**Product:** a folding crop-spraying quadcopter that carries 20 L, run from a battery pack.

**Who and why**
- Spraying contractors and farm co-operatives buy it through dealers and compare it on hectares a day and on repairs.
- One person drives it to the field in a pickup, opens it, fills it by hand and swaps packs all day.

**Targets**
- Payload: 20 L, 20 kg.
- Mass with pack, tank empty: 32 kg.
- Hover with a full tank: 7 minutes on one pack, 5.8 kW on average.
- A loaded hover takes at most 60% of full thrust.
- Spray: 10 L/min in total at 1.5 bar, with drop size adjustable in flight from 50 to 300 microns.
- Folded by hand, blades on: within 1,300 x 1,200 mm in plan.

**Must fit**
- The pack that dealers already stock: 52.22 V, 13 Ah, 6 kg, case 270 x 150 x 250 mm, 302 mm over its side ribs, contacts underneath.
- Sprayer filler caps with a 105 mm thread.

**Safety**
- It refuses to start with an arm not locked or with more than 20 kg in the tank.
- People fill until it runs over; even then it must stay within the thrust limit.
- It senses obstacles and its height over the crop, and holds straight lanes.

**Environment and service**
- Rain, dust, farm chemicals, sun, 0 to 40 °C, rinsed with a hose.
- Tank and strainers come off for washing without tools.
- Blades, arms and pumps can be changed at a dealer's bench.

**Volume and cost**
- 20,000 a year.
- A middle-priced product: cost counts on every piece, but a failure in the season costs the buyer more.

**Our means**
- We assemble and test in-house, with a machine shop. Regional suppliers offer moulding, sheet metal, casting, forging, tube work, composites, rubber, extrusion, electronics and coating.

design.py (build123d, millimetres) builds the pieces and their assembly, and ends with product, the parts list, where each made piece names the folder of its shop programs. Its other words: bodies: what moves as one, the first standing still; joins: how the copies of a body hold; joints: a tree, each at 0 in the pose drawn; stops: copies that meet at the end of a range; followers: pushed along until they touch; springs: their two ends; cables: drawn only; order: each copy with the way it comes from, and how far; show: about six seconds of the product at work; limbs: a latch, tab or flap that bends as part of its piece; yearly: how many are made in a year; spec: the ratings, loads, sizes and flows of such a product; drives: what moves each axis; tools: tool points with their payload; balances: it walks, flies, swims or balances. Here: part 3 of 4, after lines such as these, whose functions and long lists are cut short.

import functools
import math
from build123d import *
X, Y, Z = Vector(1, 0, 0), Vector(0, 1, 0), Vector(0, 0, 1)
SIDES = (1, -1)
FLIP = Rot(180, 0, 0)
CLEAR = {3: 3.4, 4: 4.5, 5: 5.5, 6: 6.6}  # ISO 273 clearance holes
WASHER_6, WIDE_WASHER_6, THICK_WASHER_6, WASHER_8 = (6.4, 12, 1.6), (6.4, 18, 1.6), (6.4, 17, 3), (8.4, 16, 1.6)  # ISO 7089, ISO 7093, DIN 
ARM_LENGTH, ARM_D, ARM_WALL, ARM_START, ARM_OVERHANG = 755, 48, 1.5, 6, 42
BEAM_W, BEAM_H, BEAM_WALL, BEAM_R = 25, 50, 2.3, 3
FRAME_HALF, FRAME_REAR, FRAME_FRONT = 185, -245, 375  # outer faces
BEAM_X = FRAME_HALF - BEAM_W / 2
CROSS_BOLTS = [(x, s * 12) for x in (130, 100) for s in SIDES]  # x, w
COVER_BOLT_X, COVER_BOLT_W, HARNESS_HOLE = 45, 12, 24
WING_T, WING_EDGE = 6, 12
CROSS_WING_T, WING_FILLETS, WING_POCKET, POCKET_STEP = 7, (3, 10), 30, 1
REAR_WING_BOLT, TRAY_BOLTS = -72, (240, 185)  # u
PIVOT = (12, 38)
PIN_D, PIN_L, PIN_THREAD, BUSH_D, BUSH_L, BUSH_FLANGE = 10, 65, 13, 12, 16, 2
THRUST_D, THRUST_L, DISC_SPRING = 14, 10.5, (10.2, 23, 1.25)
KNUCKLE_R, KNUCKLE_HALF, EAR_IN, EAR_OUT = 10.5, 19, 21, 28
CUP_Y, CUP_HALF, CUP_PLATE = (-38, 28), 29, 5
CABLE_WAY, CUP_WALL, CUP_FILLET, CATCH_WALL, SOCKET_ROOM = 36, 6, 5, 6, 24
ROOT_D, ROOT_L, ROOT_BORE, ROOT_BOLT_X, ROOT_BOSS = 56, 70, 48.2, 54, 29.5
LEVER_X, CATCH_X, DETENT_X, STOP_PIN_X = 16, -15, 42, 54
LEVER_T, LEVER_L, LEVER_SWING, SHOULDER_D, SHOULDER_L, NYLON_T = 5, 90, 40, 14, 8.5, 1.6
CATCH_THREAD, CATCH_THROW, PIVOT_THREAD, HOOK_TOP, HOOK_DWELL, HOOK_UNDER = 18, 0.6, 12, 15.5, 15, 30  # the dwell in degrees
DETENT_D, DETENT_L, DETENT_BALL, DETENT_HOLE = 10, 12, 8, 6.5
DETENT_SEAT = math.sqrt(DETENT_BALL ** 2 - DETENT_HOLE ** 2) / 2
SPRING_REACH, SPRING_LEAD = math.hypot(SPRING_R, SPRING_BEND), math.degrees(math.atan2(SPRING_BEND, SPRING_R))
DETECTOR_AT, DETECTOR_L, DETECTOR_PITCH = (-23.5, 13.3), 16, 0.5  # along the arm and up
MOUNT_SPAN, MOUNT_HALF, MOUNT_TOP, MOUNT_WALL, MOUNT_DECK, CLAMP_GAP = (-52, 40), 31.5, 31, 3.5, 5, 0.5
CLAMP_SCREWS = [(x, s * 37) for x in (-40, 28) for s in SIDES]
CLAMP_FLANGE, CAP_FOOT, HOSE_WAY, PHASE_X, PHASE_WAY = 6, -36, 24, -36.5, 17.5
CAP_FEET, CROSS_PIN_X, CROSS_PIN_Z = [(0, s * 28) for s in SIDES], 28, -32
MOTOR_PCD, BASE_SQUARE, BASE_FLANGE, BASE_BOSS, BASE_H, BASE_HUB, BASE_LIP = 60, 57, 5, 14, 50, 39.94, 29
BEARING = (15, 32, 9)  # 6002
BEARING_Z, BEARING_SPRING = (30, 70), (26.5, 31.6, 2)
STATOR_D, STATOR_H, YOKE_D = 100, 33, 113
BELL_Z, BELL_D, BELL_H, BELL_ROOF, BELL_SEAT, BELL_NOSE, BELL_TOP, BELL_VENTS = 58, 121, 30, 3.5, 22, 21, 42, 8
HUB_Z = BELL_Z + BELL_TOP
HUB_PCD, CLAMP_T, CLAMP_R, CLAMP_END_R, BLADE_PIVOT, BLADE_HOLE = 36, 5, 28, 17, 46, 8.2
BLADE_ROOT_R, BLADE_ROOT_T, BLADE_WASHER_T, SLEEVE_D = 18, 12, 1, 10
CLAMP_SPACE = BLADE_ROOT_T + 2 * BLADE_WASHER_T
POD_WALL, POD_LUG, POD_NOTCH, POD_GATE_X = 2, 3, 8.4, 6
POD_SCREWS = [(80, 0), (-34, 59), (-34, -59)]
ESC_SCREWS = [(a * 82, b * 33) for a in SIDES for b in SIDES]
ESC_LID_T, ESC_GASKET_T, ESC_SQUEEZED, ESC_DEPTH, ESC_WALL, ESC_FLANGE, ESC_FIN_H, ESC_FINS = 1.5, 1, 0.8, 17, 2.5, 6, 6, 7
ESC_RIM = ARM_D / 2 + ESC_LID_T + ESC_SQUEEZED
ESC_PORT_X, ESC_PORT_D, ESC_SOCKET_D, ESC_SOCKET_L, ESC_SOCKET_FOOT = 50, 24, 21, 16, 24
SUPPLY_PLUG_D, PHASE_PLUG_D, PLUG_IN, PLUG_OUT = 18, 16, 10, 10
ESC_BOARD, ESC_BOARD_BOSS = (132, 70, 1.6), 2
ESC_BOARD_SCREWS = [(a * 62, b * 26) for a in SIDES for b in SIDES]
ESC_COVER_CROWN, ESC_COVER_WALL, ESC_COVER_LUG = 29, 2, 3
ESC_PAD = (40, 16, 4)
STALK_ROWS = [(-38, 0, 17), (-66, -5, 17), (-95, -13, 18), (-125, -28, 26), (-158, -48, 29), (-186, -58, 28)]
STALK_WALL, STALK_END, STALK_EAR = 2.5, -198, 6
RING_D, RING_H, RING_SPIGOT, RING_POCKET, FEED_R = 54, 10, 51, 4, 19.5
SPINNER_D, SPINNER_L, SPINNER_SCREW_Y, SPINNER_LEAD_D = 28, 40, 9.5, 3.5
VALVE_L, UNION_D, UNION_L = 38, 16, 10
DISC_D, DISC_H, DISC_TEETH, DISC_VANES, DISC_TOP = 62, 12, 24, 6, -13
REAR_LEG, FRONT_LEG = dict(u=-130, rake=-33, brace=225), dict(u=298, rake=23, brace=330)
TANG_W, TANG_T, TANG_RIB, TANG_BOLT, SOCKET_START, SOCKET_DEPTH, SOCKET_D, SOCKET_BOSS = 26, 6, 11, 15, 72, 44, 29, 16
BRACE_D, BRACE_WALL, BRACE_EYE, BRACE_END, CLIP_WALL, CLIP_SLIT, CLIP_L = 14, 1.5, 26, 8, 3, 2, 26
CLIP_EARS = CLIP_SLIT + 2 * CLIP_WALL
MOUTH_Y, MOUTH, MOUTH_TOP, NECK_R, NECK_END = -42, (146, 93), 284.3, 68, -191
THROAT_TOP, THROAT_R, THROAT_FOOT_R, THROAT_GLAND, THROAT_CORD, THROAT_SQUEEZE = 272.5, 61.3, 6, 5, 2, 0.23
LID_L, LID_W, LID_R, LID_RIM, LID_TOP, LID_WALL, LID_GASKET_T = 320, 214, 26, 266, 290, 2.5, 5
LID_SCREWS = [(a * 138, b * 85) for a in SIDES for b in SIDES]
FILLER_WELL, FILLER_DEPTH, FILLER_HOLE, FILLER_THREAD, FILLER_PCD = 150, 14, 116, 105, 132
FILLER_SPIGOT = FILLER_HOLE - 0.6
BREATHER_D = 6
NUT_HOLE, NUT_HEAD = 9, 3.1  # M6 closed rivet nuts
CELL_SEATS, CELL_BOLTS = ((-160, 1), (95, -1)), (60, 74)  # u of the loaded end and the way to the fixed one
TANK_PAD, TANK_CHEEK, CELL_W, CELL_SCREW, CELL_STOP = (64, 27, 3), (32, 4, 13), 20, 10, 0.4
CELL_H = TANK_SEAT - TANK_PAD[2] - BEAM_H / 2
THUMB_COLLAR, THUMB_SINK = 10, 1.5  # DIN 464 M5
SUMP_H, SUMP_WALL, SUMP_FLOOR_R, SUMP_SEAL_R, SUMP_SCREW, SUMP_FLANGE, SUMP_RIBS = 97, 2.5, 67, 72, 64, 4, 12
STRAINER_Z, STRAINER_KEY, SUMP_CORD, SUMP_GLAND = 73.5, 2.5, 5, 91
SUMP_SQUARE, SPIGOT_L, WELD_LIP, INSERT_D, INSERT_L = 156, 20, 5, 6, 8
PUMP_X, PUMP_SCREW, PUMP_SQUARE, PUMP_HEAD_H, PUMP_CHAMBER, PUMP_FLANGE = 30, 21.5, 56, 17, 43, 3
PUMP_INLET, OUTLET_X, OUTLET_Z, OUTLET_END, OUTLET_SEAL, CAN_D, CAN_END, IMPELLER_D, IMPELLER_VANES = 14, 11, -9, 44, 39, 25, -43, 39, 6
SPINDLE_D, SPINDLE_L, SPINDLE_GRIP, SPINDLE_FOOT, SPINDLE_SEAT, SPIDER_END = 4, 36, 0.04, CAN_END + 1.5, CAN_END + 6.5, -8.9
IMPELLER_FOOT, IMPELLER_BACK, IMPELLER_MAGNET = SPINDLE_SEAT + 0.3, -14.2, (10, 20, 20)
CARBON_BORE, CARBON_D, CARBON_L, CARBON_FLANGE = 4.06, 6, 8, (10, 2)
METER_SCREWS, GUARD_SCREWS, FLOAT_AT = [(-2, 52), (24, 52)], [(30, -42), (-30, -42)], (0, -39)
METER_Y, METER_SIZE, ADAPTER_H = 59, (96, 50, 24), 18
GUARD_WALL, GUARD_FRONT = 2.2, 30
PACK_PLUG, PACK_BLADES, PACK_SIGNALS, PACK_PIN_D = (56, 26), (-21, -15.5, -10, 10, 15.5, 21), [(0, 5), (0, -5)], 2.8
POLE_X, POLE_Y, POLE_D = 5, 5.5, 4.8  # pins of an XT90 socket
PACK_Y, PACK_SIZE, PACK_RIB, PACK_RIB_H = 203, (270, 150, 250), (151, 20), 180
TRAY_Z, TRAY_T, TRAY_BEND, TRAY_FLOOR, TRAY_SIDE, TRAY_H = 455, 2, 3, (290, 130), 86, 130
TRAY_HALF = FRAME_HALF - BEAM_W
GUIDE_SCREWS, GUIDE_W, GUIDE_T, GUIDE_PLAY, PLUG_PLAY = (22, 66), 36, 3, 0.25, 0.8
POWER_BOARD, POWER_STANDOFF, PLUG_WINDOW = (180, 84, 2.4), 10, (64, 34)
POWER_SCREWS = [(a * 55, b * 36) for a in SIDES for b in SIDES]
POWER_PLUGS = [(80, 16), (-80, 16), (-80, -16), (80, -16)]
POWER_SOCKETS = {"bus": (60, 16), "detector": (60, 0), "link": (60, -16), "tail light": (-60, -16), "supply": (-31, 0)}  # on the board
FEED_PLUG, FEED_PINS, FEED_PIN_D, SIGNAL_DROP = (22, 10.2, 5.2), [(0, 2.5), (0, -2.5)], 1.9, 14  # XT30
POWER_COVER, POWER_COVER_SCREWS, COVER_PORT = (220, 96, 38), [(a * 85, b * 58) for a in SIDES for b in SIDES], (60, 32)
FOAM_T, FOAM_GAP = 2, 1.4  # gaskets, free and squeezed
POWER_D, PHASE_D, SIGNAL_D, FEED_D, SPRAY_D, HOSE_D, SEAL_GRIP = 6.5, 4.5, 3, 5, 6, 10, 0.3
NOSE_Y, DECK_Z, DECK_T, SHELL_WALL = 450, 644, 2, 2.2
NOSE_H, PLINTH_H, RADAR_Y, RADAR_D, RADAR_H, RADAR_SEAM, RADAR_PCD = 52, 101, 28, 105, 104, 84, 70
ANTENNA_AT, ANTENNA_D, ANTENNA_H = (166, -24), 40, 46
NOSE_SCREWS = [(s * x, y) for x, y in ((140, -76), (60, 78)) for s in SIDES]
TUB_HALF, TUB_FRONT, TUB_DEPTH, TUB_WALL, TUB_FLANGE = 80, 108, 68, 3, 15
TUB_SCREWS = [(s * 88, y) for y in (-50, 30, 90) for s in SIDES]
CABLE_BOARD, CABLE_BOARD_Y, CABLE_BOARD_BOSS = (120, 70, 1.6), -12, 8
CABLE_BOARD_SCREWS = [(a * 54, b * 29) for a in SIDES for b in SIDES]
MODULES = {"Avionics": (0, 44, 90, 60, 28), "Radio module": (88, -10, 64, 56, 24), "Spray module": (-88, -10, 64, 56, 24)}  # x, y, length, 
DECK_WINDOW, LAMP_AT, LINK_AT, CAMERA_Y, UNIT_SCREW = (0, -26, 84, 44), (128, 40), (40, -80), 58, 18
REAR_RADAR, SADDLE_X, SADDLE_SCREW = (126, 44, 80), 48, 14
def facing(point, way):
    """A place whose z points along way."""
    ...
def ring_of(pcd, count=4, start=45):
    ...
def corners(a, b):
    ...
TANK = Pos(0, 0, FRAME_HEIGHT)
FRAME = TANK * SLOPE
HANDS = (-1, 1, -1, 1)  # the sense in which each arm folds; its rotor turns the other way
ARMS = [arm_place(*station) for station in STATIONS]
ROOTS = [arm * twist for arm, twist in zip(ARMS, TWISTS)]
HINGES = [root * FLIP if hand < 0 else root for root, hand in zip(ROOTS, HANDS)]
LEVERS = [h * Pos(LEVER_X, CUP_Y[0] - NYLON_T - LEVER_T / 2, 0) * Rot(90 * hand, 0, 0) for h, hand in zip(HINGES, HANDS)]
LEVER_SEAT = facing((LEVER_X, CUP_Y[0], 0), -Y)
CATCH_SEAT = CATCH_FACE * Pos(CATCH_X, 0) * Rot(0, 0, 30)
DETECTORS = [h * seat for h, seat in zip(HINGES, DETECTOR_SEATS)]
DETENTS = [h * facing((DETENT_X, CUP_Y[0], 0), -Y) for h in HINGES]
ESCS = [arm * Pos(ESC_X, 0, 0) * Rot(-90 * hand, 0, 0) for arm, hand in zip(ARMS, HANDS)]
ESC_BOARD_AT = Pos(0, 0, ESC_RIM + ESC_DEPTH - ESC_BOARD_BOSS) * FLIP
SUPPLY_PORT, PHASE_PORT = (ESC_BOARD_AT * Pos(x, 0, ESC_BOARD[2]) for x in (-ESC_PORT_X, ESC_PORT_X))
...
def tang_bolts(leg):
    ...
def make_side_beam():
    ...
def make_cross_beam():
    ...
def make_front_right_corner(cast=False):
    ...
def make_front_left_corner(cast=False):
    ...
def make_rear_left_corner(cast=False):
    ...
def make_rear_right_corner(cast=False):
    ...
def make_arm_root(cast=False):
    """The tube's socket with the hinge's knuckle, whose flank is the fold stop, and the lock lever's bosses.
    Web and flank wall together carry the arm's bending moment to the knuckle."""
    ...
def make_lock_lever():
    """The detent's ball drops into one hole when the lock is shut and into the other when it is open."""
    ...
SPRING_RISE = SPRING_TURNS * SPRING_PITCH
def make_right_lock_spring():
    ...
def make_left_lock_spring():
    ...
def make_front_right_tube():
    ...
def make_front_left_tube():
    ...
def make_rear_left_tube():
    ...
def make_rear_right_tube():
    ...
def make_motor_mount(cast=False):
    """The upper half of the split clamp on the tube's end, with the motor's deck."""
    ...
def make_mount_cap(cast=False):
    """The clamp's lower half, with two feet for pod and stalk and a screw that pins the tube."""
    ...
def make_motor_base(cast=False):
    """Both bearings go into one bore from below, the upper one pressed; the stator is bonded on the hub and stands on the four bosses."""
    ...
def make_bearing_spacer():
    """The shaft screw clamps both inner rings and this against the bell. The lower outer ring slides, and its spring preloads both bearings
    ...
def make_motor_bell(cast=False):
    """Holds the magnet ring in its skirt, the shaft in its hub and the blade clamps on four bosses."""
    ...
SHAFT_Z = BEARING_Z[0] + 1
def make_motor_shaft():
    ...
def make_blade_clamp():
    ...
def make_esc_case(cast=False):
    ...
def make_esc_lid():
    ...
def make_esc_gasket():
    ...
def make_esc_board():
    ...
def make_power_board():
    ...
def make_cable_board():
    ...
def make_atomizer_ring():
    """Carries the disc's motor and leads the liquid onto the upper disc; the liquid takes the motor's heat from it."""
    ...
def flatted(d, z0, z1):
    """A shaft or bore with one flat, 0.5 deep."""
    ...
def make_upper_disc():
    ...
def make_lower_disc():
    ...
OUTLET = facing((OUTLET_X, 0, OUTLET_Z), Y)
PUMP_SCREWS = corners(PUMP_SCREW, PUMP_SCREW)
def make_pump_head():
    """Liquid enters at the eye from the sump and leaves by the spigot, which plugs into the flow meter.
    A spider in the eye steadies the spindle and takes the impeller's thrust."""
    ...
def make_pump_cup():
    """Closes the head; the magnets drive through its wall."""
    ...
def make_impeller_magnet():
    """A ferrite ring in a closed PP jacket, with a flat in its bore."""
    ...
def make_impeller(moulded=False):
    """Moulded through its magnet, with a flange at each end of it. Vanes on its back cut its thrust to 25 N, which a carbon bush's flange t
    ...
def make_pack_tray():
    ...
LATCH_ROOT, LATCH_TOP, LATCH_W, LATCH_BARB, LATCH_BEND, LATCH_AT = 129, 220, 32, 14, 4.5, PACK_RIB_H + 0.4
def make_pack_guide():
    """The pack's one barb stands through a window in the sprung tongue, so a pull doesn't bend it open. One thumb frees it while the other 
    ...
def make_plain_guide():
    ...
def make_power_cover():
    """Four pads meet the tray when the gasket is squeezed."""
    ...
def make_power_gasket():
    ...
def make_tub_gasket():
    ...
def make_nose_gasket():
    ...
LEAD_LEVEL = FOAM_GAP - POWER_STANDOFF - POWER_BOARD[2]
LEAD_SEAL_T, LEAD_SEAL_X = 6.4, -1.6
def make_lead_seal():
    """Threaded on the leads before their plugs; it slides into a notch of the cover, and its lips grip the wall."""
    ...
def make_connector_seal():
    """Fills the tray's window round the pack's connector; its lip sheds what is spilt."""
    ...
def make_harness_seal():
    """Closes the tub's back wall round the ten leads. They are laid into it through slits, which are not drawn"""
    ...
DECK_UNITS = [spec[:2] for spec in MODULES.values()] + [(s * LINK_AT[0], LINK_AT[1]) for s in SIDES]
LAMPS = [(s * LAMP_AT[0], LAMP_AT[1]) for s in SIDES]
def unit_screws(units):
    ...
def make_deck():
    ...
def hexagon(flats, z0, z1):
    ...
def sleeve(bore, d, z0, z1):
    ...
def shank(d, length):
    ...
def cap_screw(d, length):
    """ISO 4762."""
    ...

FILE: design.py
@functools.cache
def button_screw(d, length):
    """ISO 7380."""
    head, key = {3: (5.7, 2), 4: (7.6, 2.5), 5: (9.5, 3), 6: (10.5, 4)}[d]
    with BuildPart() as screw:
        add(turned([(0, 0.55 * d), (0.25 * head, 0.55 * d), (0.45 * head, 0.22 * d), (head / 2, 0.08 * d), (head / 2, 0), *shank(d, length)]))
        cut(hexagon(key, 0.55 * d, 0.2 * d))
    return screw.part


@functools.cache
def tapping_screw(d, length):
    with BuildPart() as screw:
        add(turned([(0, 0.83 * d), (0.62 * d, 0.83 * d), (0.95 * d, 0.48 * d), (0.95 * d, 0), (d / 2, 0), (d / 2, 0.8 * d - length), (0.1 * d, -length), (0, -length)]))
        cut(*(slab(d, 0.25 * d, 0, 0.83 * d, 0.38 * d, at=Rot(0, 0, turn)) for turn in (0, 90)))
    return screw.part


@functools.cache
def locknut(d):
    """ISO 7040."""
    flats, body, height = {3: (5.5, 2.4, 4), 4: (7, 3.2, 5), 5: (8, 4.7, 6.2), 6: (10, 5.2, 7), 8: (13, 6.8, 9.2), 10: (16, 8.4, 11.4)}[d]
    with BuildPart() as nut:
        add([hexagon(flats, 0, body), peg(0.94 * flats, body, height, 18)])
        cut(peg(d, 0, height))
    return nut.part


@functools.cache
def ring(bore, d, height):
    """A washer, spacer, ring magnet or bearing ring."""
    with BuildPart() as part:
        add(sleeve(bore, d, 0, height))
    return part.part


def hex_sleeve(bore, flats, height):
    """A thin nut or a spacer."""
    with BuildPart() as part:
        add(hexagon(flats, 0, height))
        cut(peg(bore, 0, height))
    return part.part


def o_ring(bore, cord):
    with BuildPart() as seal:
        Torus((bore + cord) / 2, cord / 2)
    return seal.part


def bearing_ring(outer):
    """The balls are drawn as one bead on the outer ring"""
    bore, d, width = BEARING
    with BuildPart() as part:
        add(sleeve(20.5, d, 0, width) if outer else sleeve(bore, 20.4, 0, width))
        with Locations((0, 0, width / 2)):
            Torus((bore + d) / 4, 2.38 if outer else 2.4, mode=Mode.ADD if outer else Mode.SUBTRACT)
    return part.part


def stepped(*steps, bore=0):
    """A round part from (diameter, from, to) steps."""
    with BuildPart() as part:
        add([sleeve(bore, *step) for step in steps])
    return part.part


def tube_plug(d, wall, depth):
    return stepped((d, 0, 2), (d - 2 * wall + 0.06, 0, -depth))


def shoulder_screw(head, thread_length, throw=0.0):
    """M10 with a low head, from the shoulder's seat; the shoulder may stand off centre."""
    with BuildPart() as screw:
        add([peg(10, 0, -thread_length), peg(SHOULDER_D - 0.04, 0, SHOULDER_L, at=Pos(0, throw)), peg(head, SHOULDER_L, SHOULDER_L + 3.5)])
        cut(hexagon(6, SHOULDER_L + 3.5, SHOULDER_L - 2))
    return screw.part


def make_lock_detent():
    with BuildPart() as case:
        add([peg(DETENT_D + 0.06, 0, -DETENT_L), peg(DETENT_D + 1, 0, 1)])
        cut(peg(DETENT_BALL + 0.06, 1, 1 - DETENT_L))
    return case.part


def make_detent_ball():
    with BuildPart() as ball:
        Sphere(DETENT_BALL / 2)
    return ball.part


def make_hinge_washer():
    """Two nested pairs of disc springs, rim to rim: 6.3 high when free, and 3.6 kN at the 5.5 that the bolt's shoulder leaves them."""
    (bore, d, t), height = DISC_SPRING, PIN_L - EAR_OUT - EAR_IN - THRUST_L
    cone = height / 2 - 2 * t
    with BuildPart() as springs:
        add(turned([(bore / 2, 0), (bore / 2 + 0.6, 0), (d / 2, cone), (d / 2, height - cone), (bore / 2 + 0.6, height), (bore / 2, height),
                    (bore / 2, height - 2 * t), (d / 2 - 0.6, height / 2), (bore / 2, 2 * t)]))
    return springs.part


def make_root_grommet():
    """Its flared lip leads hose and cables out of the folded arm."""
    r = CABLE_WAY / 2
    with BuildPart() as grommet:
        add(turned([(r + 0.4, 0.1), (r + 1.15, 0.1), (r + 0.3, ARM_START), (r + 3, ARM_START), (r + 3, ARM_START + 1.5), (r - 0.5, ARM_START + 1.5), (r - 1, ARM_START), (r - 0.8, 2)]))
    return grommet.part


def make_hinge_bolt():
    """ISO 7379; both bushes run on its ground shoulder, and the nut is tight on the shoulder's end."""
    with BuildPart() as screw:
        add([peg(16, 0, 7), peg(PIN_D - 0.03, 0, -PIN_L), peg(8, -PIN_L, -PIN_L - PIN_THREAD)])
        cut(hexagon(5, 7, 2.8))
    return screw.part


def thumb_screw(length):
    """DIN 464 M5."""
    with BuildPart() as screw:
        add(turned([(0, 11.5), (9.6, 11.5), (10, 11.1), (10, 7.5), (THUMB_COLLAR / 2, 7.5), (THUMB_COLLAR / 2, 0), *shank(5, length)]))
    return screw.part


def make_rivet_nut():
    """Closed end, from the face of its head."""
    with BuildPart() as nut:
        add([peg(14, 0, -3), peg(NUT_HOLE, -3, -19)])
        cut(peg(6, 0, -16))
    return nut.part


# ---------------------------------------------------------------- bought units

def make_stator():
    """36 wound teeth on a spoked hub."""
    with BuildPart() as stator:
        with BuildSketch():
            Circle(35)
            with PolarLocations(42, 36):
                Rectangle(15.6, 3.2)
            with PolarLocations(STATOR_D / 2 - 0.9, 36):
                Rectangle(1.6, 6.8)
            with PolarLocations(27.5, 8, 22.5):
                Circle(4.5, mode=Mode.SUBTRACT)
            Circle(20, mode=Mode.SUBTRACT)
        extrude(amount=STATOR_H)
        cut(peg(42.6, 0, 2, 45))
        with PolarLocations(42.5, 36):
            add(slab(10, 6.2, 0, -4, STATOR_H + 4))
    return stator.part


def make_magnet_ring():
    """A steel yoke with 42 magnets."""
    with BuildPart() as yoke:
        add(sleeve(YOKE_D - 5, YOKE_D - 0.06, -2, STATOR_H + 2))
        with PolarLocations(STATOR_D / 2 + 2.5, 42):
            add(slab(4, 6.4, 0, 0, STATOR_H))
    return yoke.part


def make_atomizer_motor():
    with BuildPart() as case:
        add(peg(SPINNER_D, 0, SPINNER_L))
        chamfer(case.edges().filter_by(GeomType.CIRCLE), 1)
        cut(peg(5.06, 0, SPINNER_L - 4), *pegs([(0, s * SPINNER_SCREW_Y) for s in SIDES], 3, 0, 6))
    return case.part

DISC_FOOT = DISC_TOP - 2 * DISC_H


def make_atomizer_shaft():
    with BuildPart() as shaft:
        add([peg(5, DISC_TOP, SPINNER_L - RING_POCKET - 4.05), peg(10, DISC_TOP, -RING_POCKET - 0.05), flatted(5, DISC_TOP, DISC_FOOT + 0.5), peg(4, DISC_FOOT + 0.5, DISC_FOOT - 5.5)])
    return shaft.part


PUMP_MOTOR_Z = -PUMP_HEAD_H - PUMP_FLANGE


def make_pump_motor():
    top = PUMP_MOTOR_Z
    with BuildPart() as case:
        add(slab(PUMP_SQUARE, PUMP_SQUARE, 6.5, top, top - PUMP_FLANGE))
        add(turned([(0, top), (23, top), (23, top - 62), (20, top - 65), (0, top - 65)]))
        cut(peg(40, top, top - 29), peg(6.06, top, top - 60), *pegs(PUMP_SCREWS, 3.9, top, top - PUMP_FLANGE))
    return case.part


def make_pump_rotor():
    top = PUMP_MOTOR_Z
    with BuildPart() as rotor:
        add(turned([(0, top - 25), (CAN_D / 2 + 0.6, top - 25), (CAN_D / 2 + 0.6, top - 2), (19, top - 2), (19, top - 28.95), (3, top - 28.95), (3, top - 59.95), (0, top - 59.95)]))
    return rotor.part


ADAPTER_SCREWS = [(s * 40, 14) for s in SIDES]


def make_flow_meter():
    """Two straight channels, each from the O-ring on a pump's spigot to a hose union."""
    length, width, height = METER_SIZE
    ports = [Pos(s * PUMP_X - OUTLET_X, -METER_Y) * OUTLET for s in SIDES]
    end = METER_Y + width / 2 + 14
    with BuildPart() as meter:
        add(slab(length, width, 5, 0, -height))
        for port in ports:
            add([peg(12, METER_Y, end, at=port), peg(UNION_D, end - UNION_L, end, at=port)])
            cut(peg(9.6, 12, OUTLET_END + 0.6, at=port), peg(12.2, OUTLET_SEAL - 1.35, OUTLET_SEAL + 1.35, at=port), peg(6.6, 30, end, at=port))
        cut(*pegs([(x - OUTLET_X, y - METER_Y) for x, y in METER_SCREWS], 3.9, 0, -height), *pegs(ADAPTER_SCREWS, 3, -height, 8 - height))
    return meter.part


def make_spray_adapter():
    with BuildPart() as box:
        add(slab(METER_SIZE[0], 26, 4, 0, -ADAPTER_H, at=Pos(0, 12)))
        cut(*pegs(ADAPTER_SCREWS, CLEAR[3], 0, -ADAPTER_H))
        add([slab(10, 8, 1, -ADAPTER_H, -ADAPTER_H - 8, at=Pos(x, 12)) for x in (-28, -14, 0, 14, 28)])
    return box.part


def make_load_cell():
    """A bending beam from its loaded end, under which a stud meets the frame at an overload."""
    far = CELL_BOLTS[1] + 9
    with BuildPart() as cell:
        add(slab(far + 10, CELL_W, 1, 2, CELL_H - 2, at=Pos(far / 2 - 5, 0)))
        add([slab(32, CELL_W, 1, 0, 2, at=Pos(far - 16, 0)), slab(20, CELL_W, 1, CELL_H - 2, CELL_H), peg(14, CELL_STOP, 2)])
        cut(peg(5, -CELL_W, CELL_W, at=facing((0, 0, CELL_SCREW), Y)), *pegs([(x, 0) for x in CELL_BOLTS], 5, 0, CELL_H))
        cut(slab(26, 9, 4.4, -11, 11, at=Pos(29, 0, CELL_H / 2) * Rot(90, 0, 0)))
    return cell.part


def make_filler_ring():
    with BuildPart() as collar:
        add(turned([(FILLER_THREAD / 2, 3), (72, 3), (72, 0), (FILLER_SPIGOT / 2, 0), (FILLER_SPIGOT / 2, -15), (FILLER_SPIGOT / 2 - 1, -18), (48, -18), (48, -15), (FILLER_THREAD / 2, -15)]))
        cut(*pegs(ring_of(FILLER_PCD), CLEAR[4], 0, 3))
    return collar.part


def make_filler_cap():
    with BuildPart() as cap:
        add([peg(118, 3, 6), peg(FILLER_THREAD, 3, -13), slab(96, 12, 5, 6, 13, 5), peg(16, 6, 10, 5, Pos(0, 30))])
        cut(peg(BREATHER_D, -13, 10, at=Pos(0, 30)))  # the breather's splash baffle is left out
    return cap.part


def make_basket():
    with BuildPart() as basket:
        add(turned([(52, -13), (52, -15), (47.5, -15), (42, -105), (0, -105), (0, -104), (41, -104), (46.5, -13)]))
        with PolarLocations(45, 10):
            cut(slab(12, 14, 0, -28, -96))
    return basket.part


def make_float_switch():
    with BuildPart() as switch:
        add([peg(8, -12, 48), peg(15, SUMP_WALL, SUMP_WALL + 4), peg(19, 16, 36), peg(13, 46, 48)])
    return switch.part


def make_thermal_pad():
    with BuildPart() as pad:
        Box(100, 54, ESC_BOARD_BOSS + 0.4)
    return pad.part


def make_cover_pad():
    """Squeezed by a quarter, it keeps the controller tight on the tube."""
    with BuildPart() as pad:
        Box(*ESC_PAD, align=(Align.CENTER, Align.CENTER, Align.MIN))
    return pad.part


def esc_socket(plug_d):
    """Stands on the controller's board, through the lid's grommet; a flat keys its plug."""
    with BuildPart() as socket:
        add([peg(ESC_SOCKET_FOOT, 0, 3), peg(ESC_SOCKET_D, 3, ESC_SOCKET_L)])
        chamfer(socket.edges().group_by(Axis.Z)[-1], 0.6)
        cut(flatted(plug_d, ESC_SOCKET_L - PLUG_IN, ESC_SOCKET_L))
    return socket.part


def esc_plug(d):
    """Its seal grips in the socket; the latch is not drawn"""
    with BuildPart() as plug:
        add([flatted(d + 0.1, ESC_SOCKET_L - PLUG_IN, ESC_SOCKET_L), peg(d + 1, ESC_SOCKET_L, ESC_SOCKET_L + PLUG_OUT)])
    return plug.part


def make_strainer():
    """Lies on the sump's ledge under the tank's outlet; its mesh is drawn as slots"""
    with BuildPart() as screen:
        with BuildSketch():
            Circle(NECK_R + 0.2)
            with Locations((NECK_R, 0)):
                Rectangle(4.4, STRAINER_KEY + 0.4, mode=Mode.SUBTRACT)
            for y in range(-54, 55, 6):
                with Locations((0, y)):
                    Rectangle(2 * math.sqrt(60 ** 2 - y ** 2), 3, mode=Mode.SUBTRACT)
        extrude(amount=3)
    return screen.part


PACK_FOOT = 5


def pack_plug(more, height):
    """One corner is cut off, so that the pack goes in one way round only."""
    a, b = (size / 2 + more for size in PACK_PLUG)
    return prism(outline([(a, b - 8), (a - 4, b), (-a, b), (-a, -b), (a, -b)], 1), 0, height)


def make_pack():
    length, width, height = PACK_SIZE
    with BuildPart() as pack:
        add(slab(length, width, 14, PACK_FOOT, height))
        chamfer(pack.edges().group_by(Axis.Z)[-1], 6)
        add([slab(2 * PACK_RIB[0], PACK_RIB[1], 2, PACK_FOOT, PACK_RIB_H), *(slab(16, 100, 3, 0, PACK_FOOT, at=Pos(s * 112, 0)) for s in SIDES)])
        add(slab(150, 64, 14, -12, 12, at=Pos(0, 0, height) * Rot(90, 0, 0)) - slab(122, 20, 6, -12, 12, at=Pos(0, 0, height + 10) * Rot(90, 0, 0)))
        tip = TRAY_HALF - TRAY_T
        barb = outline([(PACK_RIB[0], PACK_RIB_H), (tip, PACK_RIB_H), (tip, PACK_RIB_H - 3), (PACK_RIB[0], PACK_RIB_H - 22)])
        add(prism(barb, -LATCH_BARB / 2, LATCH_BARB / 2, at=Plane.XZ.location))
        cut(pack_plug(PLUG_PLAY, 36), slab(PACK_PLUG[0] + 6, PACK_PLUG[1] + 6, 4, PACK_FOOT, PACK_FOOT + 3, 35))
        add([slab(0.8, 14, 0, 18, 36, at=Pos(x + s * 1.4, 0)) for x in PACK_BLADES for s in SIDES])  # floating spring jaws on both faces of each blade
        cut(*(slab(6, 6, 0, 40, height - 40, at=Pos(x, s * width / 2)) for x in range(-96, 97, 24) for s in SIDES))
    return pack.part


def make_pack_connector():
    """Six blades, and two pins for the pack's bus. The key post stands over them: a pack that comes the wrong way round lands on it before any contact is made."""
    with BuildPart() as plug:
        add(pack_plug(0, 22))
        add([slab(2, 22, 0.5, 22, POWER_STANDOFF + TRAY_T + 30, at=Pos(x, 0)) for x in PACK_BLADES])
        add(pegs(PACK_SIGNALS, 2, 22, POWER_STANDOFF + TRAY_T + 24))
        add(slab(4.5, PACK_PLUG[1], 1, 22, POWER_STANDOFF + TRAY_T + 34, at=Pos(2.25 - PACK_PLUG[0] / 2, 0)))
    return plug.part


def make_power_plug():
    with BuildPart() as plug:
        add(prism(outline([(-11, 0), (11, 0), (11, 8), (8, 11), (-11, 11)], 1), -10, 24, at=Plane.YZ.location))
    return plug.part


def make_feed_plug():
    """Lies on the board, from its pins."""
    length, width, height = FEED_PLUG
    with BuildPart() as plug:
        add(prism(outline([(-width / 2, 0), (width / 2, 0), (width / 2, height - 1.5), (width / 2 - 1.5, height), (-width / 2, height)], 0.5), 2 - length, 2, at=Plane.YZ.location))
    return plug.part


def cased(length, width, height, plugs=(), fins=0):
    """A sealed module with two M3 holes in its foot and latching plugs in its back."""
    with BuildPart() as unit:
        add(slab(length, width, 5, 0, height))
        chamfer(unit.edges().group_by(Axis.Z)[-1], 1.5)
        for x in plugs:
            add(slab(10, 10, 1, height / 2 - 4, height / 2 + 4, at=Pos(x, -width / 2 - 3)))
        cut(*pegs(unit_screws([(0, 0)]), 3, 0, 7), *(slab(length, 3, 0, height, height - 4, at=Pos(0, 6 * k - 3 * (fins - 1))) for k in range(fins)))
    return unit.part


def make_lamp():
    with BuildPart() as lamp:
        add([slab(46, 30, 5, 0, -30), peg(26, 14, 22, 8, facing((0, 0, -16), Y))])
        cut(*pegs(unit_screws([(0, 0)]), 3, 0, -7))
    return lamp.part


def make_arm_light():
    with BuildPart() as light:
        add([slab(30, 2 * CAP_FEET[0][1] + 14, 12, 0, -STALK_EAR), peg(26, -STALK_EAR, -8, 40)])
        cut(*pegs(CAP_FEET, CLEAR[5], 0, -STALK_EAR))
    return light.part


def make_tail_light():
    with BuildPart() as light:
        add(prism(outline([(-40, 0), (40, 0), (16, 22), (-16, 22)], 1.5), -7, 7, at=Plane.XZ.location))
        cut(*pegs(unit_screws([(0, 0)]), 3, 0, 7))
    return light.part


def make_stereo_camera():
    with BuildPart() as camera:
        add([slab(130, 30, 8, 0, 24, 3), *pegs([(s * 48, 0) for s in SIDES], 20, 24, 28, 10)])
        cut(*pegs([(s * 2 * UNIT_SCREW, 0) for s in SIDES], 3, 0, 7))
    return camera.part


def make_camera_yoke():
    with BuildPart() as yoke:
        add(slab(60, 28, 5, 0, -8))
        for s in SIDES:
            add([slab(10, 24, 0, -8, -CAMERA_DROP, at=Pos(s * 23, 0)), peg(24, s * 18, s * 28, at=facing((0, 0, -CAMERA_DROP), X))])
        cut(*pegs(unit_screws([(0, 0)]), 3, 0, -7), peg(8.06, -25, 25, at=facing((0, 0, -CAMERA_DROP), X)))
    return yoke.part


def make_pilot_camera():
    with BuildPart() as camera:
        add([along_arm(32, -17.95, 17.95), along_arm(8, -24.5, 24.5), peg(20, 0, 22, 4, facing((0, 0, 0), Y))])
    return camera.part


def make_radar_dome():
    r = RADAR_D / 2
    with BuildPart() as dome:
        add(turned([(0, 0), (r - 2, 0), (r, 4), (r, RADAR_SEAM - 1), (r - 1, RADAR_SEAM), (r, RADAR_SEAM + 1), (r, RADAR_H - 4), (r - 4, RADAR_H), (0, RADAR_H)]))
        cut(turned([(0, 4), (6.03, 4), (6.03, 18), (r - 2.5, 18), (r - 2.5, RADAR_H - 5), (0, RADAR_H - 5)]), peg(4, 0, 4), *pegs(ring_of(RADAR_PCD), 4, 0, 9))
    return dome.part


def make_radar_array():
    with BuildPart() as array:
        add([peg(12, 4.05, 24), peg(60, 18.05, 24), slab(88, 14, 3, 24, RADAR_H - 5.3)])
    return array.part


def make_rear_radar():
    """From the middle of the brace, which lies in a groove in its back."""
    length, depth, height = REAR_RADAR
    with BuildPart() as radar:
        add(slab(length, depth, 4, 20, 20 - height, at=Pos(0, depth / 2 + 1)))
        fillet(radar.edges().group_by(Axis.Z)[0], 3)
        cut(along_arm(BRACE_D, -length, length), *(peg(4, 0, 11, at=facing((x, 0, z), Y)) for x, z in corners(SADDLE_X, SADDLE_SCREW)))
    return radar.part


def make_rtk_antenna():
    r = ANTENNA_D / 2
    with BuildPart() as antenna:
        add(turned([(0, 0), (r, 0), (r, 10), (r - 5, ANTENNA_H), (0, ANTENNA_H)]))
        fillet(antenna.edges().group_by(Axis.Z)[-1], 6)
        cut(*pegs([(0, 12), (0, -12)], 3, 0, 7))
    return antenna.part


# ---------------------------------------------------------------- assembly

def upright(points, z):
    return [Pos(x, y, z) for x, y in points]


def hanging(points, z):
    return [Pos(x, y, z) * FLIP for x, y in points]


def across_beam(bolts, stack):
    """Places on both side beams at stack from the outer face; those on the inside face inward."""
    x, out = FRAME_HALF + stack, 1 if stack >= 0 else -1
    return [FRAME * facing((side * x, u, w), X * side * out) for side in SIDES for u, w in bolts]


def on(places, spots, piece):
    return [place * at * piece for place in places for at in spots]


HERE = [Location()]
SQUEEZED = Pos(0, 0, (FOAM_GAP - FOAM_T) / 2)
LEG_BOLTS = tang_bolts(REAR_LEG) + tang_bolts(FRONT_LEG)
BRACE_BOLTS = [place * Pos(side * eye.X, 0) for place, eye in zip(BRACES, BRACE_EYES) for side in SIDES]
HINGE_PINS = [root * Pos(PIVOT[0], hand * PIVOT[1]) for root, hand in zip(ROOTS, HANDS)]
LOCK_SPRINGS = [h * Pos(LEVER_X, (CUP_Y[0] - NYLON_T - ROOT_D / 2 + SPRING_RISE) / 2) * Rot(90, 0, 180 + hand * SPRING_LEAD) for h, hand in zip(HINGES, HANDS)]
BEAM_FACES = [beam_place * Rot(-90, 0, 0) for beam_place in CROSS_BEAMS]
CORNER_BOLTS = [(s * x, w) for s in SIDES for x, w in CROSS_BOLTS]
TUB_BOLTS = corners(COVER_BOLT_X, COVER_BOLT_W)
ALL_BLADES = [place for pair in BLADES for place in pair]
GUIDE_BOLTS = [(0, y) for y in GUIDE_SCREWS]
UPPER_CLAMP_Z = HUB_Z + CLAMP_T + CLAMP_SPACE
STATOR_Z = MOUNT_TOP + BASE_BOSS

if __name__ == "__main__":
    ccw_blade, cw_blade = make_ccw_blade(), make_cw_blade()
    clinch_nut = stepped((7.9, 0, 2), (5.4, 0, -0.9), bore=4)
    assembly = Compound(children=[
        *on([FRAME], upright([(BEAM_X, 0), (-BEAM_X, 0)], 0), make_side_beam()),  # Side beam
        *on(CROSS_BEAMS, HERE, make_cross_beam()),  # Cross beam
        HINGES[0] * make_front_right_corner(),  # Front right corner-1
        HINGES[1] * make_front_left_corner(),  # Front left corner-1
        HINGES[2] * make_rear_left_corner(),  # Rear left corner-1
        HINGES[3] * make_rear_right_corner(),  # Rear right corner-1
        *on(BEAM_FACES, upright(CORNER_BOLTS, BEAM_W / 2 + CROSS_WING_T), cap_screw(6, 40)),  # Corner bolt
        *on(BEAM_FACES, hanging(CORNER_BOLTS, -BEAM_W / 2), locknut(6)),  # Corner nut
        *on(across_beam([(REAR_WING_BOLT, 0)], WING_T) + across_beam([(TRAY_BOLTS[0], 0)], WING_T), HERE, cap_screw(6, 40)),  # Wing bolt
        *on(across_beam([(REAR_WING_BOLT, 0)], -BEAM_W), HERE, locknut(6)),  # Wing nut
        *on(HINGES, [facing((-CUP_PLATE, 0, 0), -X)], stepped((CABLE_WAY + 0.3, 0, 0.3 - CUP_PLATE), (CABLE_WAY + 4, 0, 1.5), bore=CABLE_WAY - 2)),  # Corner grommet
        *on(BEAM_FACES, hanging([(0, 0)], -BEAM_W / 2), stepped((HARNESS_HOLE + 0.3, 0, 0.3 - BEAM_W), (HARNESS_HOLE + 5, 0, 1.5), bore=HARNESS_HOLE - 2)),  # Beam grommet
        *on([h * CATCH_SEAT * Rot(0, 0, 60 - 90 * hand) for h, hand in zip(HINGES, HANDS)], HERE, shoulder_screw(18, CATCH_THREAD, CATCH_THROW)),  # Lock catch
        *on(HINGES, [CATCH_SEAT * Pos(0, 0, -CATCH_WALL) * FLIP], locknut(10)),  # Catch nut
        *on(DETECTORS, HERE, stepped((5, 0, -DETECTOR_L))),  # Arm detector
        *on(DETECTORS, [Pos(0, 0, -CATCH_WALL) * FLIP], hex_sleeve(5, 8, 2.5)),  # Detector nut
        *on(HINGE_PINS, [Pos(0, 0, PIN_L - EAR_OUT)], make_hinge_bolt()),  # Hinge bolt
        *on(HINGE_PINS, [Pos(0, 0, EAR_IN)], ring(PIN_D + 0.02, THRUST_D - 0.04, THRUST_L)),  # Thrust sleeve
        *on(HINGE_PINS, [Pos(0, 0, EAR_IN + THRUST_L)], make_hinge_washer()),  # Hinge washer
        *on(HINGE_PINS, [Pos(0, 0, -EAR_OUT) * FLIP], ring(*WASHER_8)),  # Hinge nut washer
        *on(HINGE_PINS, [Pos(0, 0, -EAR_OUT - WASHER_8[2]) * FLIP], locknut(8)),  # Hinge nut

        *on(SOCKETS, HERE, make_leg_socket()),  # Leg socket
        *on(across_beam(LEG_BOLTS, WING_T + TANG_T), HERE, cap_screw(6, 50)),  # Leg bolt
        *on(across_beam(LEG_BOLTS, -BEAM_W), HERE, ring(*WIDE_WASHER_6)),  # Leg washer
        *on(across_beam(LEG_BOLTS, -BEAM_W - WIDE_WASHER_6[2]), HERE, locknut(6)),  # Leg nut
        Location() * make_right_hoop(),  # Right hoop-1
        Location() * make_left_hoop(),  # Left hoop-1
        *on(SOCKETS, [Pos(SOCKET_DEPTH / 2, 0, SOCKET_BOSS)], cap_screw(5, 40)),  # Hoop bolt
        *on(SOCKETS, [Pos(SOCKET_DEPTH / 2, 0, -SOCKET_BOSS) * FLIP], locknut(5)),  # Hoop nut
        *on(CLIPS, HERE, make_brace_clip()),  # Brace clip
        BRACES[0] * make_rear_brace(),  # Rear brace-1
        BRACES[1] * make_front_brace(),  # Front brace-1
        *on(BRACE_BOLTS, [Pos(0, 0, -BRACE_D / 2) * FLIP], cap_screw(5, 30)),  # Brace bolt
        *on(BRACE_BOLTS, [Pos(0, 0, BRACE_D / 2 + CLIP_EARS)], locknut(5)),  # Brace nut
        *on([place * Plane((side * brace_half(eye), 0, 0), x_dir=Z, z_dir=X * side).location for place, eye in zip(BRACES, BRACE_EYES) for side in SIDES], HERE, make_brace_plug()),  # Brace plug
        REAR_RADAR_AT * make_rear_radar(),  # Rear radar-1
        *on([REAR_RADAR_AT], [Pos(s * SADDLE_X, 0) * Rot(0, 90, 0) for s in SIDES], make_radar_saddle()),  # Radar saddle
        *on([REAR_RADAR_AT], [facing((x, -2.5, z), -Y) for x, z in corners(SADDLE_X, SADDLE_SCREW)], button_screw(4, 10)),  # Saddle screw

        *on(HINGES, HERE, make_arm_root()),  # Arm root
        *on(HINGES, upright([PIVOT], KNUCKLE_HALF) + hanging([PIVOT], -KNUCKLE_HALF), stepped((BUSH_D + 0.04, 0, -BUSH_L), (18, 0, BUSH_FLANGE), bore=PIN_D + 0.03)),  # Hinge bush
        *on(HINGES, [Rot(0, 90, 0)], make_root_grommet()),  # Root grommet
        *on(LEVERS, HERE, make_lock_lever()),  # Lock lever
        *on(HINGES, [LEVER_SEAT], shoulder_screw(20, PIVOT_THREAD)),  # Lever pivot
        *on(HINGES, [LEVER_SEAT, LEVER_SEAT * Pos(0, 0, NYLON_T + LEVER_T)], ring(SHOULDER_D + 0.2, 20, NYLON_T)),  # Lever washer
        *on(LOCK_SPRINGS[1::2], HERE, make_right_lock_spring()),  # Right lock spring
        *on(LOCK_SPRINGS[::2], HERE, make_left_lock_spring()),  # Left lock spring
        *on(DETENTS, HERE, make_lock_detent()),  # Lock detent
        *on(DETENTS, [Pos(0, 0, NYLON_T - DETENT_SEAT)], make_detent_ball()),  # Detent ball
        *on(HINGES, [facing((STOP_PIN_X, CUP_Y[0], 0), -Y)], stepped((5.04, -12, 8), bore=3)),  # Stop pin
        ARMS[0] * make_front_right_tube(),  # Front right tube-1
        ARMS[1] * make_front_left_tube(),  # Front left tube-1
        ARMS[2] * make_rear_left_tube(),  # Rear left tube-1
        ARMS[3] * make_rear_right_tube(),  # Rear right tube-1
        *on(ROOTS, [Pos(ROOT_BOLT_X, 0, ROOT_BOSS)], cap_screw(5, 70)),  # Root bolt
        *on(ROOTS, [Pos(ROOT_BOLT_X, 0, -ROOT_BOSS) * FLIP], locknut(5)),  # Root nut
        *on(MOTORS, [facing((ARM_OVERHANG, 0, 0), X)], tube_plug(ARM_D, ARM_WALL, 8)),  # Tube plug

        *on(ESCS, [Pos(0, 0, ESC_RIM)], make_esc_case()),  # Controller case
        *on(ESCS, [Pos(0, 0, ESC_RIM + ESC_DEPTH - ESC_BOARD_BOSS / 2)], make_thermal_pad()),  # Thermal pad
        *on(ESCS, [ESC_BOARD_AT], make_esc_board()),  # Controller board
        *on(ESCS, [SUPPLY_PORT], esc_socket(SUPPLY_PLUG_D)),  # Supply socket
        *on(ESCS, [SUPPLY_PORT], esc_plug(SUPPLY_PLUG_D)),  # Supply plug
        *on(ESCS, [PHASE_PORT], esc_socket(PHASE_PLUG_D)),  # Phase socket
        *on(ESCS, [PHASE_PORT], esc_plug(PHASE_PLUG_D)),  # Phase plug
        *on(ESCS, [ESC_BOARD_AT * at for at in upright(ESC_BOARD_SCREWS, ESC_BOARD[2])], button_screw(3, 6)),  # Controller board screw
        *on(ESCS, [Pos(0, 0, ESC_RIM - (ESC_SQUEEZED + ESC_GASKET_T) / 2)], make_esc_gasket()),  # Controller gasket
        *on(ESCS, [Pos(0, 0, ARM_D / 2)], make_esc_lid()),  # Controller lid
        *on(ESCS, upright([(s * ESC_PORT_X, 0) for s in SIDES], ARM_D / 2 + ESC_LID_T), stepped((ESC_PORT_D + 0.3, 0, -7), (ESC_PORT_D + 3, 0, 1.2), bore=ESC_SOCKET_D - 0.3)),  # Grommet
        *on(ESCS, HERE, make_esc_cover()),  # Controller cover
        *on(ESCS, [Pos(0, 0, ESC_COVER_WALL - ESC_COVER_CROWN)], make_cover_pad()),  # Cover pad
        *on(ESCS, hanging(ESC_SCREWS, ARM_D / 2 - ESC_COVER_LUG), cap_screw(4, 12)),  # Controller screw

        *on(MOTORS, HERE, make_motor_mount()),  # Motor mount
        *on(MOTORS, [Pos(PHASE_X, 0, MOUNT_TOP - 10)], ring(PHASE_WAY - 2, PHASE_WAY + 0.2, 10)),  # Phase bush
        *on(MOTORS, HERE, make_mount_cap()),  # Mount cap
        *on(MOTORS, hanging(CLAMP_SCREWS, -CLAMP_GAP - CLAMP_FLANGE), cap_screw(5, 16)),  # Mount screw
        *on(MOTORS, hanging([(CROSS_PIN_X, 0)], CROSS_PIN_Z), button_screw(5, 10)),  # Cross screw
        *on(MOTORS, [Pos(0, 0, MOUNT_TOP)], make_motor_base()),  # Motor base
        *on(MOTORS, hanging(ring_of(MOTOR_PCD), MOUNT_TOP - MOUNT_DECK), cap_screw(6, 16)),  # Motor screw
        *on(MOTORS, [Pos(0, 0, STATOR_Z)], make_stator()),  # Stator
        *on(MOTORS, [Pos(0, 0, z) for z in BEARING_Z], bearing_ring(True)),  # Bearing outer ring
        *on(MOTORS, [Pos(0, 0, z) for z in BEARING_Z], bearing_ring(False)),  # Bearing inner ring
        *on(MOTORS, [Pos(0, 0, BEARING_Z[0] + BEARING[2])], make_bearing_spacer()),  # Bearing spacer
        *on(MOTORS, [Pos(0, 0, BEARING_Z[0] - BEARING_SPRING[2])], ring(*BEARING_SPRING)),  # Bearing spring
        *on(MOTORS, HERE, make_upper_pod()),  # Upper pod
        *on(MOTORS, HERE, make_lower_pod()),  # Lower pod
        *on(MOTORS, hanging(POD_SCREWS, -POD_LUG), button_screw(3, 12)),  # Pod screw
        *on(MOTORS, upright(POD_SCREWS, POD_LUG), locknut(3)),  # Pod nut
        *on(MOTORS, hanging(CAP_FEET, STALK_ROWS[0][0] - STALK_EAR), button_screw(5, 16)),  # Foot screw
        *on(MOTORS[:2], [Pos(0, 0, STALK_ROWS[0][0])], make_arm_light()),  # Arm light

        *on(ROTORS, [Pos(0, 0, BELL_Z)], make_motor_bell()),  # Motor bell
        *on(ROTORS, [Pos(0, 0, STATOR_Z)], make_magnet_ring()),  # Magnet ring
        *on(ROTORS, [Pos(0, 0, SHAFT_Z)], make_motor_shaft()),  # Motor shaft
        *on(ROTORS, [Pos(0, 0, BEARING_Z[0] - THICK_WASHER_6[2])], ring(*THICK_WASHER_6)),  # Shaft washer
        *on(ROTORS, [Pos(0, 0, BEARING_Z[0] - THICK_WASHER_6[2]) * FLIP], button_screw(6, 16)),  # Shaft screw
        *on(ROTORS, [Pos(0, 0, HUB_Z), Pos(0, 0, UPPER_CLAMP_Z)], make_blade_clamp()),  # Blade clamp
        *on(ROTORS, upright(ring_of(HUB_PCD), HUB_Z + CLAMP_T), ring(6.2, SLEEVE_D, CLAMP_SPACE)),  # Clamp sleeve
        *on(ROTORS, upright(ring_of(HUB_PCD), UPPER_CLAMP_Z + CLAMP_T), button_screw(6, 35)),  # Hub screw
        *on(BLADES[0] + BLADES[2], HERE, ccw_blade),  # Ccw blade
        *on(BLADES[1] + BLADES[3], HERE, cw_blade),  # Cw blade
        *on(ALL_BLADES, [Pos(0, 0, -CLAMP_SPACE / 2), Pos(0, 0, BLADE_ROOT_T / 2)], ring(BLADE_HOLE, 33, BLADE_WASHER_T)),  # Blade washer
        *on(ALL_BLADES, [Pos(0, 0, CLAMP_SPACE / 2 + CLAMP_T)], cap_screw(8, 35)),  # Blade bolt
        *on(ALL_BLADES, [Pos(0, 0, -CLAMP_SPACE / 2 - CLAMP_T) * FLIP], locknut(8)),  # Blade nut

        *on(MOTORS[2:], HERE, make_left_stalk_half()),  # Left stalk half
        *on(MOTORS[2:], HERE, make_right_stalk_half()),  # Right stalk half
        *on(MOTORS[2:], [pin * Pos(0, 0, 3) for pin in stalk_pins(1)], tapping_screw(2.9, 13)),  # Stalk screw
        *on(ATOMIZERS, HERE, make_atomizer_ring()),  # Atomizer ring
        *on(ATOMIZERS, [facing((0, s * STALK_ROWS[-1][2], RING_H / 2), Y * s) for s in SIDES], button_screw(3, 8)),  # Ring screw

        *on(ATOMIZERS, [Pos(FEED_R, 0, RING_H)], stepped((6, -6, 0), (9, 0, VALVE_L - UNION_L), (UNION_D, VALVE_L - UNION_L, VALVE_L), bore=4)),  # Drip valve
        *on(ATOMIZERS, [Pos(0, 0, -RING_POCKET)], make_atomizer_motor()),  # Atomizer motor
        *on(ATOMIZERS, HERE, make_atomizer_shaft()),  # Atomizer shaft
        *on(ATOMIZERS, hanging([(0, s * SPINNER_SCREW_Y) for s in SIDES], -RING_H), button_screw(3, 10)),  # Atomizer screw
        *on(ATOMIZERS, [Pos(0, 0, DISC_TOP - DISC_H)], make_upper_disc()),  # Upper disc
        *on(ATOMIZERS, [Pos(0, 0, DISC_FOOT)], make_lower_disc()),  # Lower disc
        *on(ATOMIZERS, [Pos(0, 0, DISC_FOOT) * FLIP], locknut(4)),  # Disc nut

        *on(CELLS, HERE, make_load_cell()),  # Load cell
        *on(CELLS, hanging([(x, 0) for x in CELL_BOLTS], -BEAM_WALL), cap_screw(5, 12)),  # Load cell bolt
        *on(FEET, [Pos(0, CELL_SCREW - CELL_H, TANK_CHEEK[1] - THUMB_SINK)], thumb_screw(16)),  # Tank screw
        *on(FEET, HERE, make_tank_foot()),  # Tank foot
        TANK * make_tank(),  # Tank-1
        TANK * make_tank_roof(),  # Tank roof-1
        TANK * make_tank_hood(),  # Tank hood-1
        *on(TANK_NUTS, HERE, make_rivet_nut()),  # Rivet nut
        TANK * Pos(0, MOUTH_Y, (MOUTH_TOP + LID_TOP - LID_WALL - LID_GASKET_T) / 2) * make_lid_gasket(),  # Lid gasket-1
        LID * make_tank_lid(),  # Tank lid-1
        *on([LID], upright(LID_SCREWS, LID_SEAT + 4), ring(*WASHER_6)),  # Lid washer
        *on([LID], upright(LID_SCREWS, LID_SEAT + 4 + WASHER_6[2]), cap_screw(6, 16)),  # Lid screw
        FILLER * make_filler_ring(),  # Filler ring-1
        *on([FILLER], upright(ring_of(FILLER_PCD), 3), button_screw(4, 12)),  # Filler screw
        *on([FILLER], hanging(ring_of(FILLER_PCD), -LID_WALL), locknut(4)),  # Filler nut
        TANK * Pos(0, MOUTH_Y, THROAT_TOP - THROAT_GLAND + THROAT_CORD / 2) * o_ring(FILLER_HOLE - 1, THROAT_CORD),  # Throat seal-1
        FILLER * make_basket(),  # Basket strainer-1
        FILLER * make_filler_cap(),  # Filler cap-1
        SUMP * Pos(0, 0, SUMP_H) * make_tank_outlet(),  # Tank outlet-1
        *on([SUMP], hanging(corners(SUMP_SCREW, SUMP_SCREW), SUMP_H), stepped((INSERT_D, 0, -INSERT_L), bore=5)),  # Outlet insert
        SUMP * make_sump(),  # Sump-1
        SUMP * Pos(0, 0, (SUMP_GLAND + SUMP_H) / 2) * o_ring(2 * NECK_R - 1, SUMP_CORD),  # Sump seal-1
        SUMP * Pos(0, 0, STRAINER_Z) * make_strainer(),  # Strainer-1
        *on([SUMP], hanging(corners(SUMP_SCREW, SUMP_SCREW), SUMP_H - SUMP_FLANGE), thumb_screw(12)),  # Sump screw
        SUMP * Pos(*FLOAT_AT) * make_float_switch(),  # Float switch-1
        SUMP * Pos(*FLOAT_AT) * FLIP * locknut(8),  # Float nut-1
        *on(PUMPS, [Pos(0, 0, -0.575)], o_ring(18.5, 1.5)),  # Inlet seal
        *on(PUMPS, HERE, make_pump_head()),  # Pump head
        *on(PUMPS, [Pos(0, 0, 0.8 - PUMP_HEAD_H)], o_ring(PUMP_CHAMBER, 2)),  # Pump seal
        *on(PUMPS, HERE, make_pump_cup()),  # Pump cup
        *on(PUMPS, [Pos(0, 0, SPINDLE_FOOT)], stepped((SPINDLE_D, 0, SPINDLE_L))),  # Pump spindle
        *on(PUMPS, [Pos(0, 0, SPIDER_END - 1)], ring(SPINDLE_D + 0.1, CARBON_FLANGE[0], 1)),  # Thrust washer
        *on(PUMPS, HERE, make_impeller()),  # Impeller
        *on(PUMPS, HERE, make_impeller_magnet()),  # Impeller magnet
        *on(PUMPS, [Pos(0, 0, IMPELLER_BACK + 2)], stepped((CARBON_D + 0.08, 0, -CARBON_L), (CARBON_FLANGE[0], 0, CARBON_FLANGE[1]), bore=CARBON_BORE)),  # Thrust bush
        *on(PUMPS, [Pos(0, 0, IMPELLER_FOOT)], ring(CARBON_BORE, CARBON_D + 0.08, CARBON_L)),  # Impeller bush
        *on(PUMPS, HERE, make_pump_motor()),  # Pump motor
        *on(PUMPS, HERE, make_pump_rotor()),  # Pump drive magnet
        *on(PUMPS, hanging(PUMP_SCREWS, PUMP_MOTOR_Z - PUMP_FLANGE), tapping_screw(3.5, 32)),  # Pump screw
        METER * make_flow_meter(),  # Flow meter-1
        *on(PUMPS, [OUTLET * Pos(0, 0, OUTLET_SEAL)], o_ring(9, 2)),  # Outlet seal
        *on([SUMP], hanging(METER_SCREWS, -METER_SIZE[2]), tapping_screw(3.5, 32)),  # Meter screw
        METER * Pos(0, 0, -METER_SIZE[2]) * make_spray_adapter(),  # Spray adapter-1
        *on([METER], hanging(ADAPTER_SCREWS, -METER_SIZE[2] - ADAPTER_H), cap_screw(3, 25)),  # Adapter screw
        SUMP * make_pump_guard(),  # Pump guard-1
        *on([SUMP], hanging(GUARD_SCREWS, -GUARD_WALL), tapping_screw(3.5, 13)),  # Guard screw

        TRAY * make_pack_tray(),  # Pack tray-1
        *on(across_beam([(TRAY_BOLTS[1], 0)], 0), HERE, cap_screw(6, 35)),  # Tray bolt
        *on(across_beam([(u, 0) for u in TRAY_BOLTS], -BEAM_W - TRAY_T), HERE, locknut(6)),  # Tray nut
        GUIDES[0] * make_pack_guide(),  # Pack guide-1
        GUIDES[1] * make_plain_guide(),  # Plain guide-1
        *on(GUIDES, upright(GUIDE_BOLTS, GUIDE_T), button_screw(4, 12)),  # Guide screw
        *on(GUIDES, hanging(GUIDE_BOLTS, -TRAY_T), locknut(4)),  # Guide nut
        *on([TRAY], upright(POWER_SCREWS, -POWER_STANDOFF), hex_sleeve(4, 7, POWER_STANDOFF)),  # Board spacer
        *on(HERE, [TRAY * at for at in upright(POWER_SCREWS, TRAY_T)] + [POWER * at for at in upright(POWER_SCREWS, POWER_BOARD[2])], button_screw(4, 6)),  # Power board screw
        POWER * make_power_board(),  # Power board-1
        POWER * FLIP * make_pack_connector(),  # Pack connector-1
        *on([POWER], [Pos(x, -y, POWER_BOARD[2]) * Rot(0, 0, 180 * (x < 0)) for x, y in POWER_PLUGS], make_power_plug()),  # Power plug
        POWER * Pos(*POWER_SOCKETS["supply"], POWER_BOARD[2]) * make_feed_plug(),  # Feed plug-1
        TRAY * Pos(0, 0, TRAY_T) * make_connector_seal(),  # Connector seal-1
        COVER * SQUEEZED * make_power_gasket(),  # Power gasket-1
        *on(LEAD_SEALS, HERE, make_lead_seal()),  # Lead seal
        LEAD_SEALS[0] * facing((LEAD_SEAL_X + LEAD_SEAL_T / 2 - 0.2, 0, LEAD_LEVEL - POLE_Y), X) * stepped((FEED_D, 0, -6), (8, 0, 1.5)),  # Blanking plug-1
        COVER * make_power_cover(),  # Power cover-1
        *on([TRAY], upright(POWER_COVER_SCREWS, TRAY_T), clinch_nut),  # Tray clinch nut
        *on([COVER], hanging(POWER_COVER_SCREWS, -3), button_screw(4, 10)),  # Power cover screw
        TRAY * Pos(0, 0, TRAY_T) * make_pack(),  # Battery pack-1

        TUB * make_nose_tub(),  # Nose tub-1
        TUB * TUB_BACK * make_harness_seal(),  # Harness seal-1
        TUB * Pos(0, 0, -FOAM_GAP) * SQUEEZED * make_tub_gasket(),  # Tub gasket-1
        *on([TUB * TUB_BACK], hanging(TUB_BOLTS, -BEAM_W), cap_screw(5, 35)),  # Tub bolt
        *on([TUB * TUB_BACK], upright(TUB_BOLTS, TUB_WALL), locknut(5)),  # Tub nut
        CABLE_HUB * make_cable_board(),  # Cable board-1
        *on([CABLE_HUB], upright(CABLE_BOARD_SCREWS, CABLE_BOARD[2]), tapping_screw(2.9, 9.5)),  # Cable board screw
        TUB * TUB_FACE * make_stereo_camera(),  # Stereo camera-1
        *on([TUB * TUB_FACE], hanging([(s * 2 * UNIT_SCREW, 0) for s in SIDES], -TUB_WALL), button_screw(3, 8)),  # Stereo screw
        CAMERA * make_camera_yoke(),  # Camera yoke-1
        CAMERA * Pos(0, 0, -CAMERA_DROP) * make_pilot_camera(),  # Pilot camera-1
        *on([CAMERA], upright(unit_screws([(0, 0)]), TUB_WALL), button_screw(3, 8)),  # Yoke screw
        TUB * make_deck(),  # Deck-1
        *on([NOSE], upright(TUB_SCREWS, 0) + hanging(NOSE_SCREWS, -DECK_T), clinch_nut),  # Deck clinch nut
        *on([TUB], hanging(TUB_SCREWS, -TUB_WALL - FOAM_GAP), button_screw(4, 10)),  # Deck screw
        NOSE * Pos(*DECK_UNITS[0]) * cased(*MODULES["Avionics"][2:], plugs=(-30, -10, 10, 30), fins=7),  # Avionics-1
        NOSE * Pos(*DECK_UNITS[1]) * cased(*MODULES["Radio module"][2:], plugs=(-21, -7, 7, 21), fins=7),  # Radio module-1
        NOSE * Pos(*DECK_UNITS[2]) * cased(*MODULES["Spray module"][2:], plugs=(0,), fins=7),  # Spray module-1
        *on([NOSE], upright(DECK_UNITS[3:], 0), cased(48, 14, 34)),  # Link antenna
        *on([TUB], hanging(unit_screws(DECK_UNITS), 0), button_screw(3, 8)),  # Module screw
        *on([TUB], upright(LAMPS, 0), make_lamp()),  # Spotlight
        *on([NOSE], upright(unit_screws(LAMPS), 0), button_screw(3, 8)),  # Spotlight screw
        NOSE * SQUEEZED * make_nose_gasket(),  # Nose gasket-1
        NOSE * make_nose_cover(),  # Nose cover-1
        *on([NOSE], upright(NOSE_SCREWS, SHELL_WALL), button_screw(4, 8)),  # Nose screw
        RADAR * make_radar_dome(),  # Radar dome-1
        RADAR * make_radar_array(),  # Radar array-1
        *on([RADAR], hanging(ring_of(RADAR_PCD), -SHELL_WALL), button_screw(4, 10)),  # Radar screw
        *on(ANTENNAS, HERE, make_rtk_antenna()),  # Positioning antenna
        *on([NOSE], hanging(antenna_screws(), NOSE_H - SHELL_WALL), button_screw(3, 8)),  # Antenna screw

        FRAME * make_tail_cover(),  # Tail cover-1
        *on([FRAME], [well * Pos(0, 0, 3) for well in TAIL_WELLS], cap_screw(5, 35)),  # Tail bolt
        *on([FRAME], [well * Pos(0, 0, -BEAM_W) * FLIP for well in TAIL_WELLS], locknut(5)),  # Tail nut
        FRAME * TAIL_LIGHT * make_tail_light(),  # Tail light-1
        *on([FRAME * TAIL_LIGHT], hanging(unit_screws([(0, 0)]), -SHELL_WALL), button_screw(3, 8)),  # Tail light screw
    ])


# ---------------------------------------------------------------- pieces

def made(material, finish, *names):
    return {name: {"folder": name.lower().replace(" ", "_"), "material": material, "finish": finish} for name in names}


def standard(size, *names, finish="stainless steel"):
    return {name: {"bought": size, "finish": finish} for name in names}


def unit(name, grams, finish, *threads, **more):
    return {"bought": name, "grams": grams, "finish": finish, **({"threads": list(threads)} if threads else {}), **more}
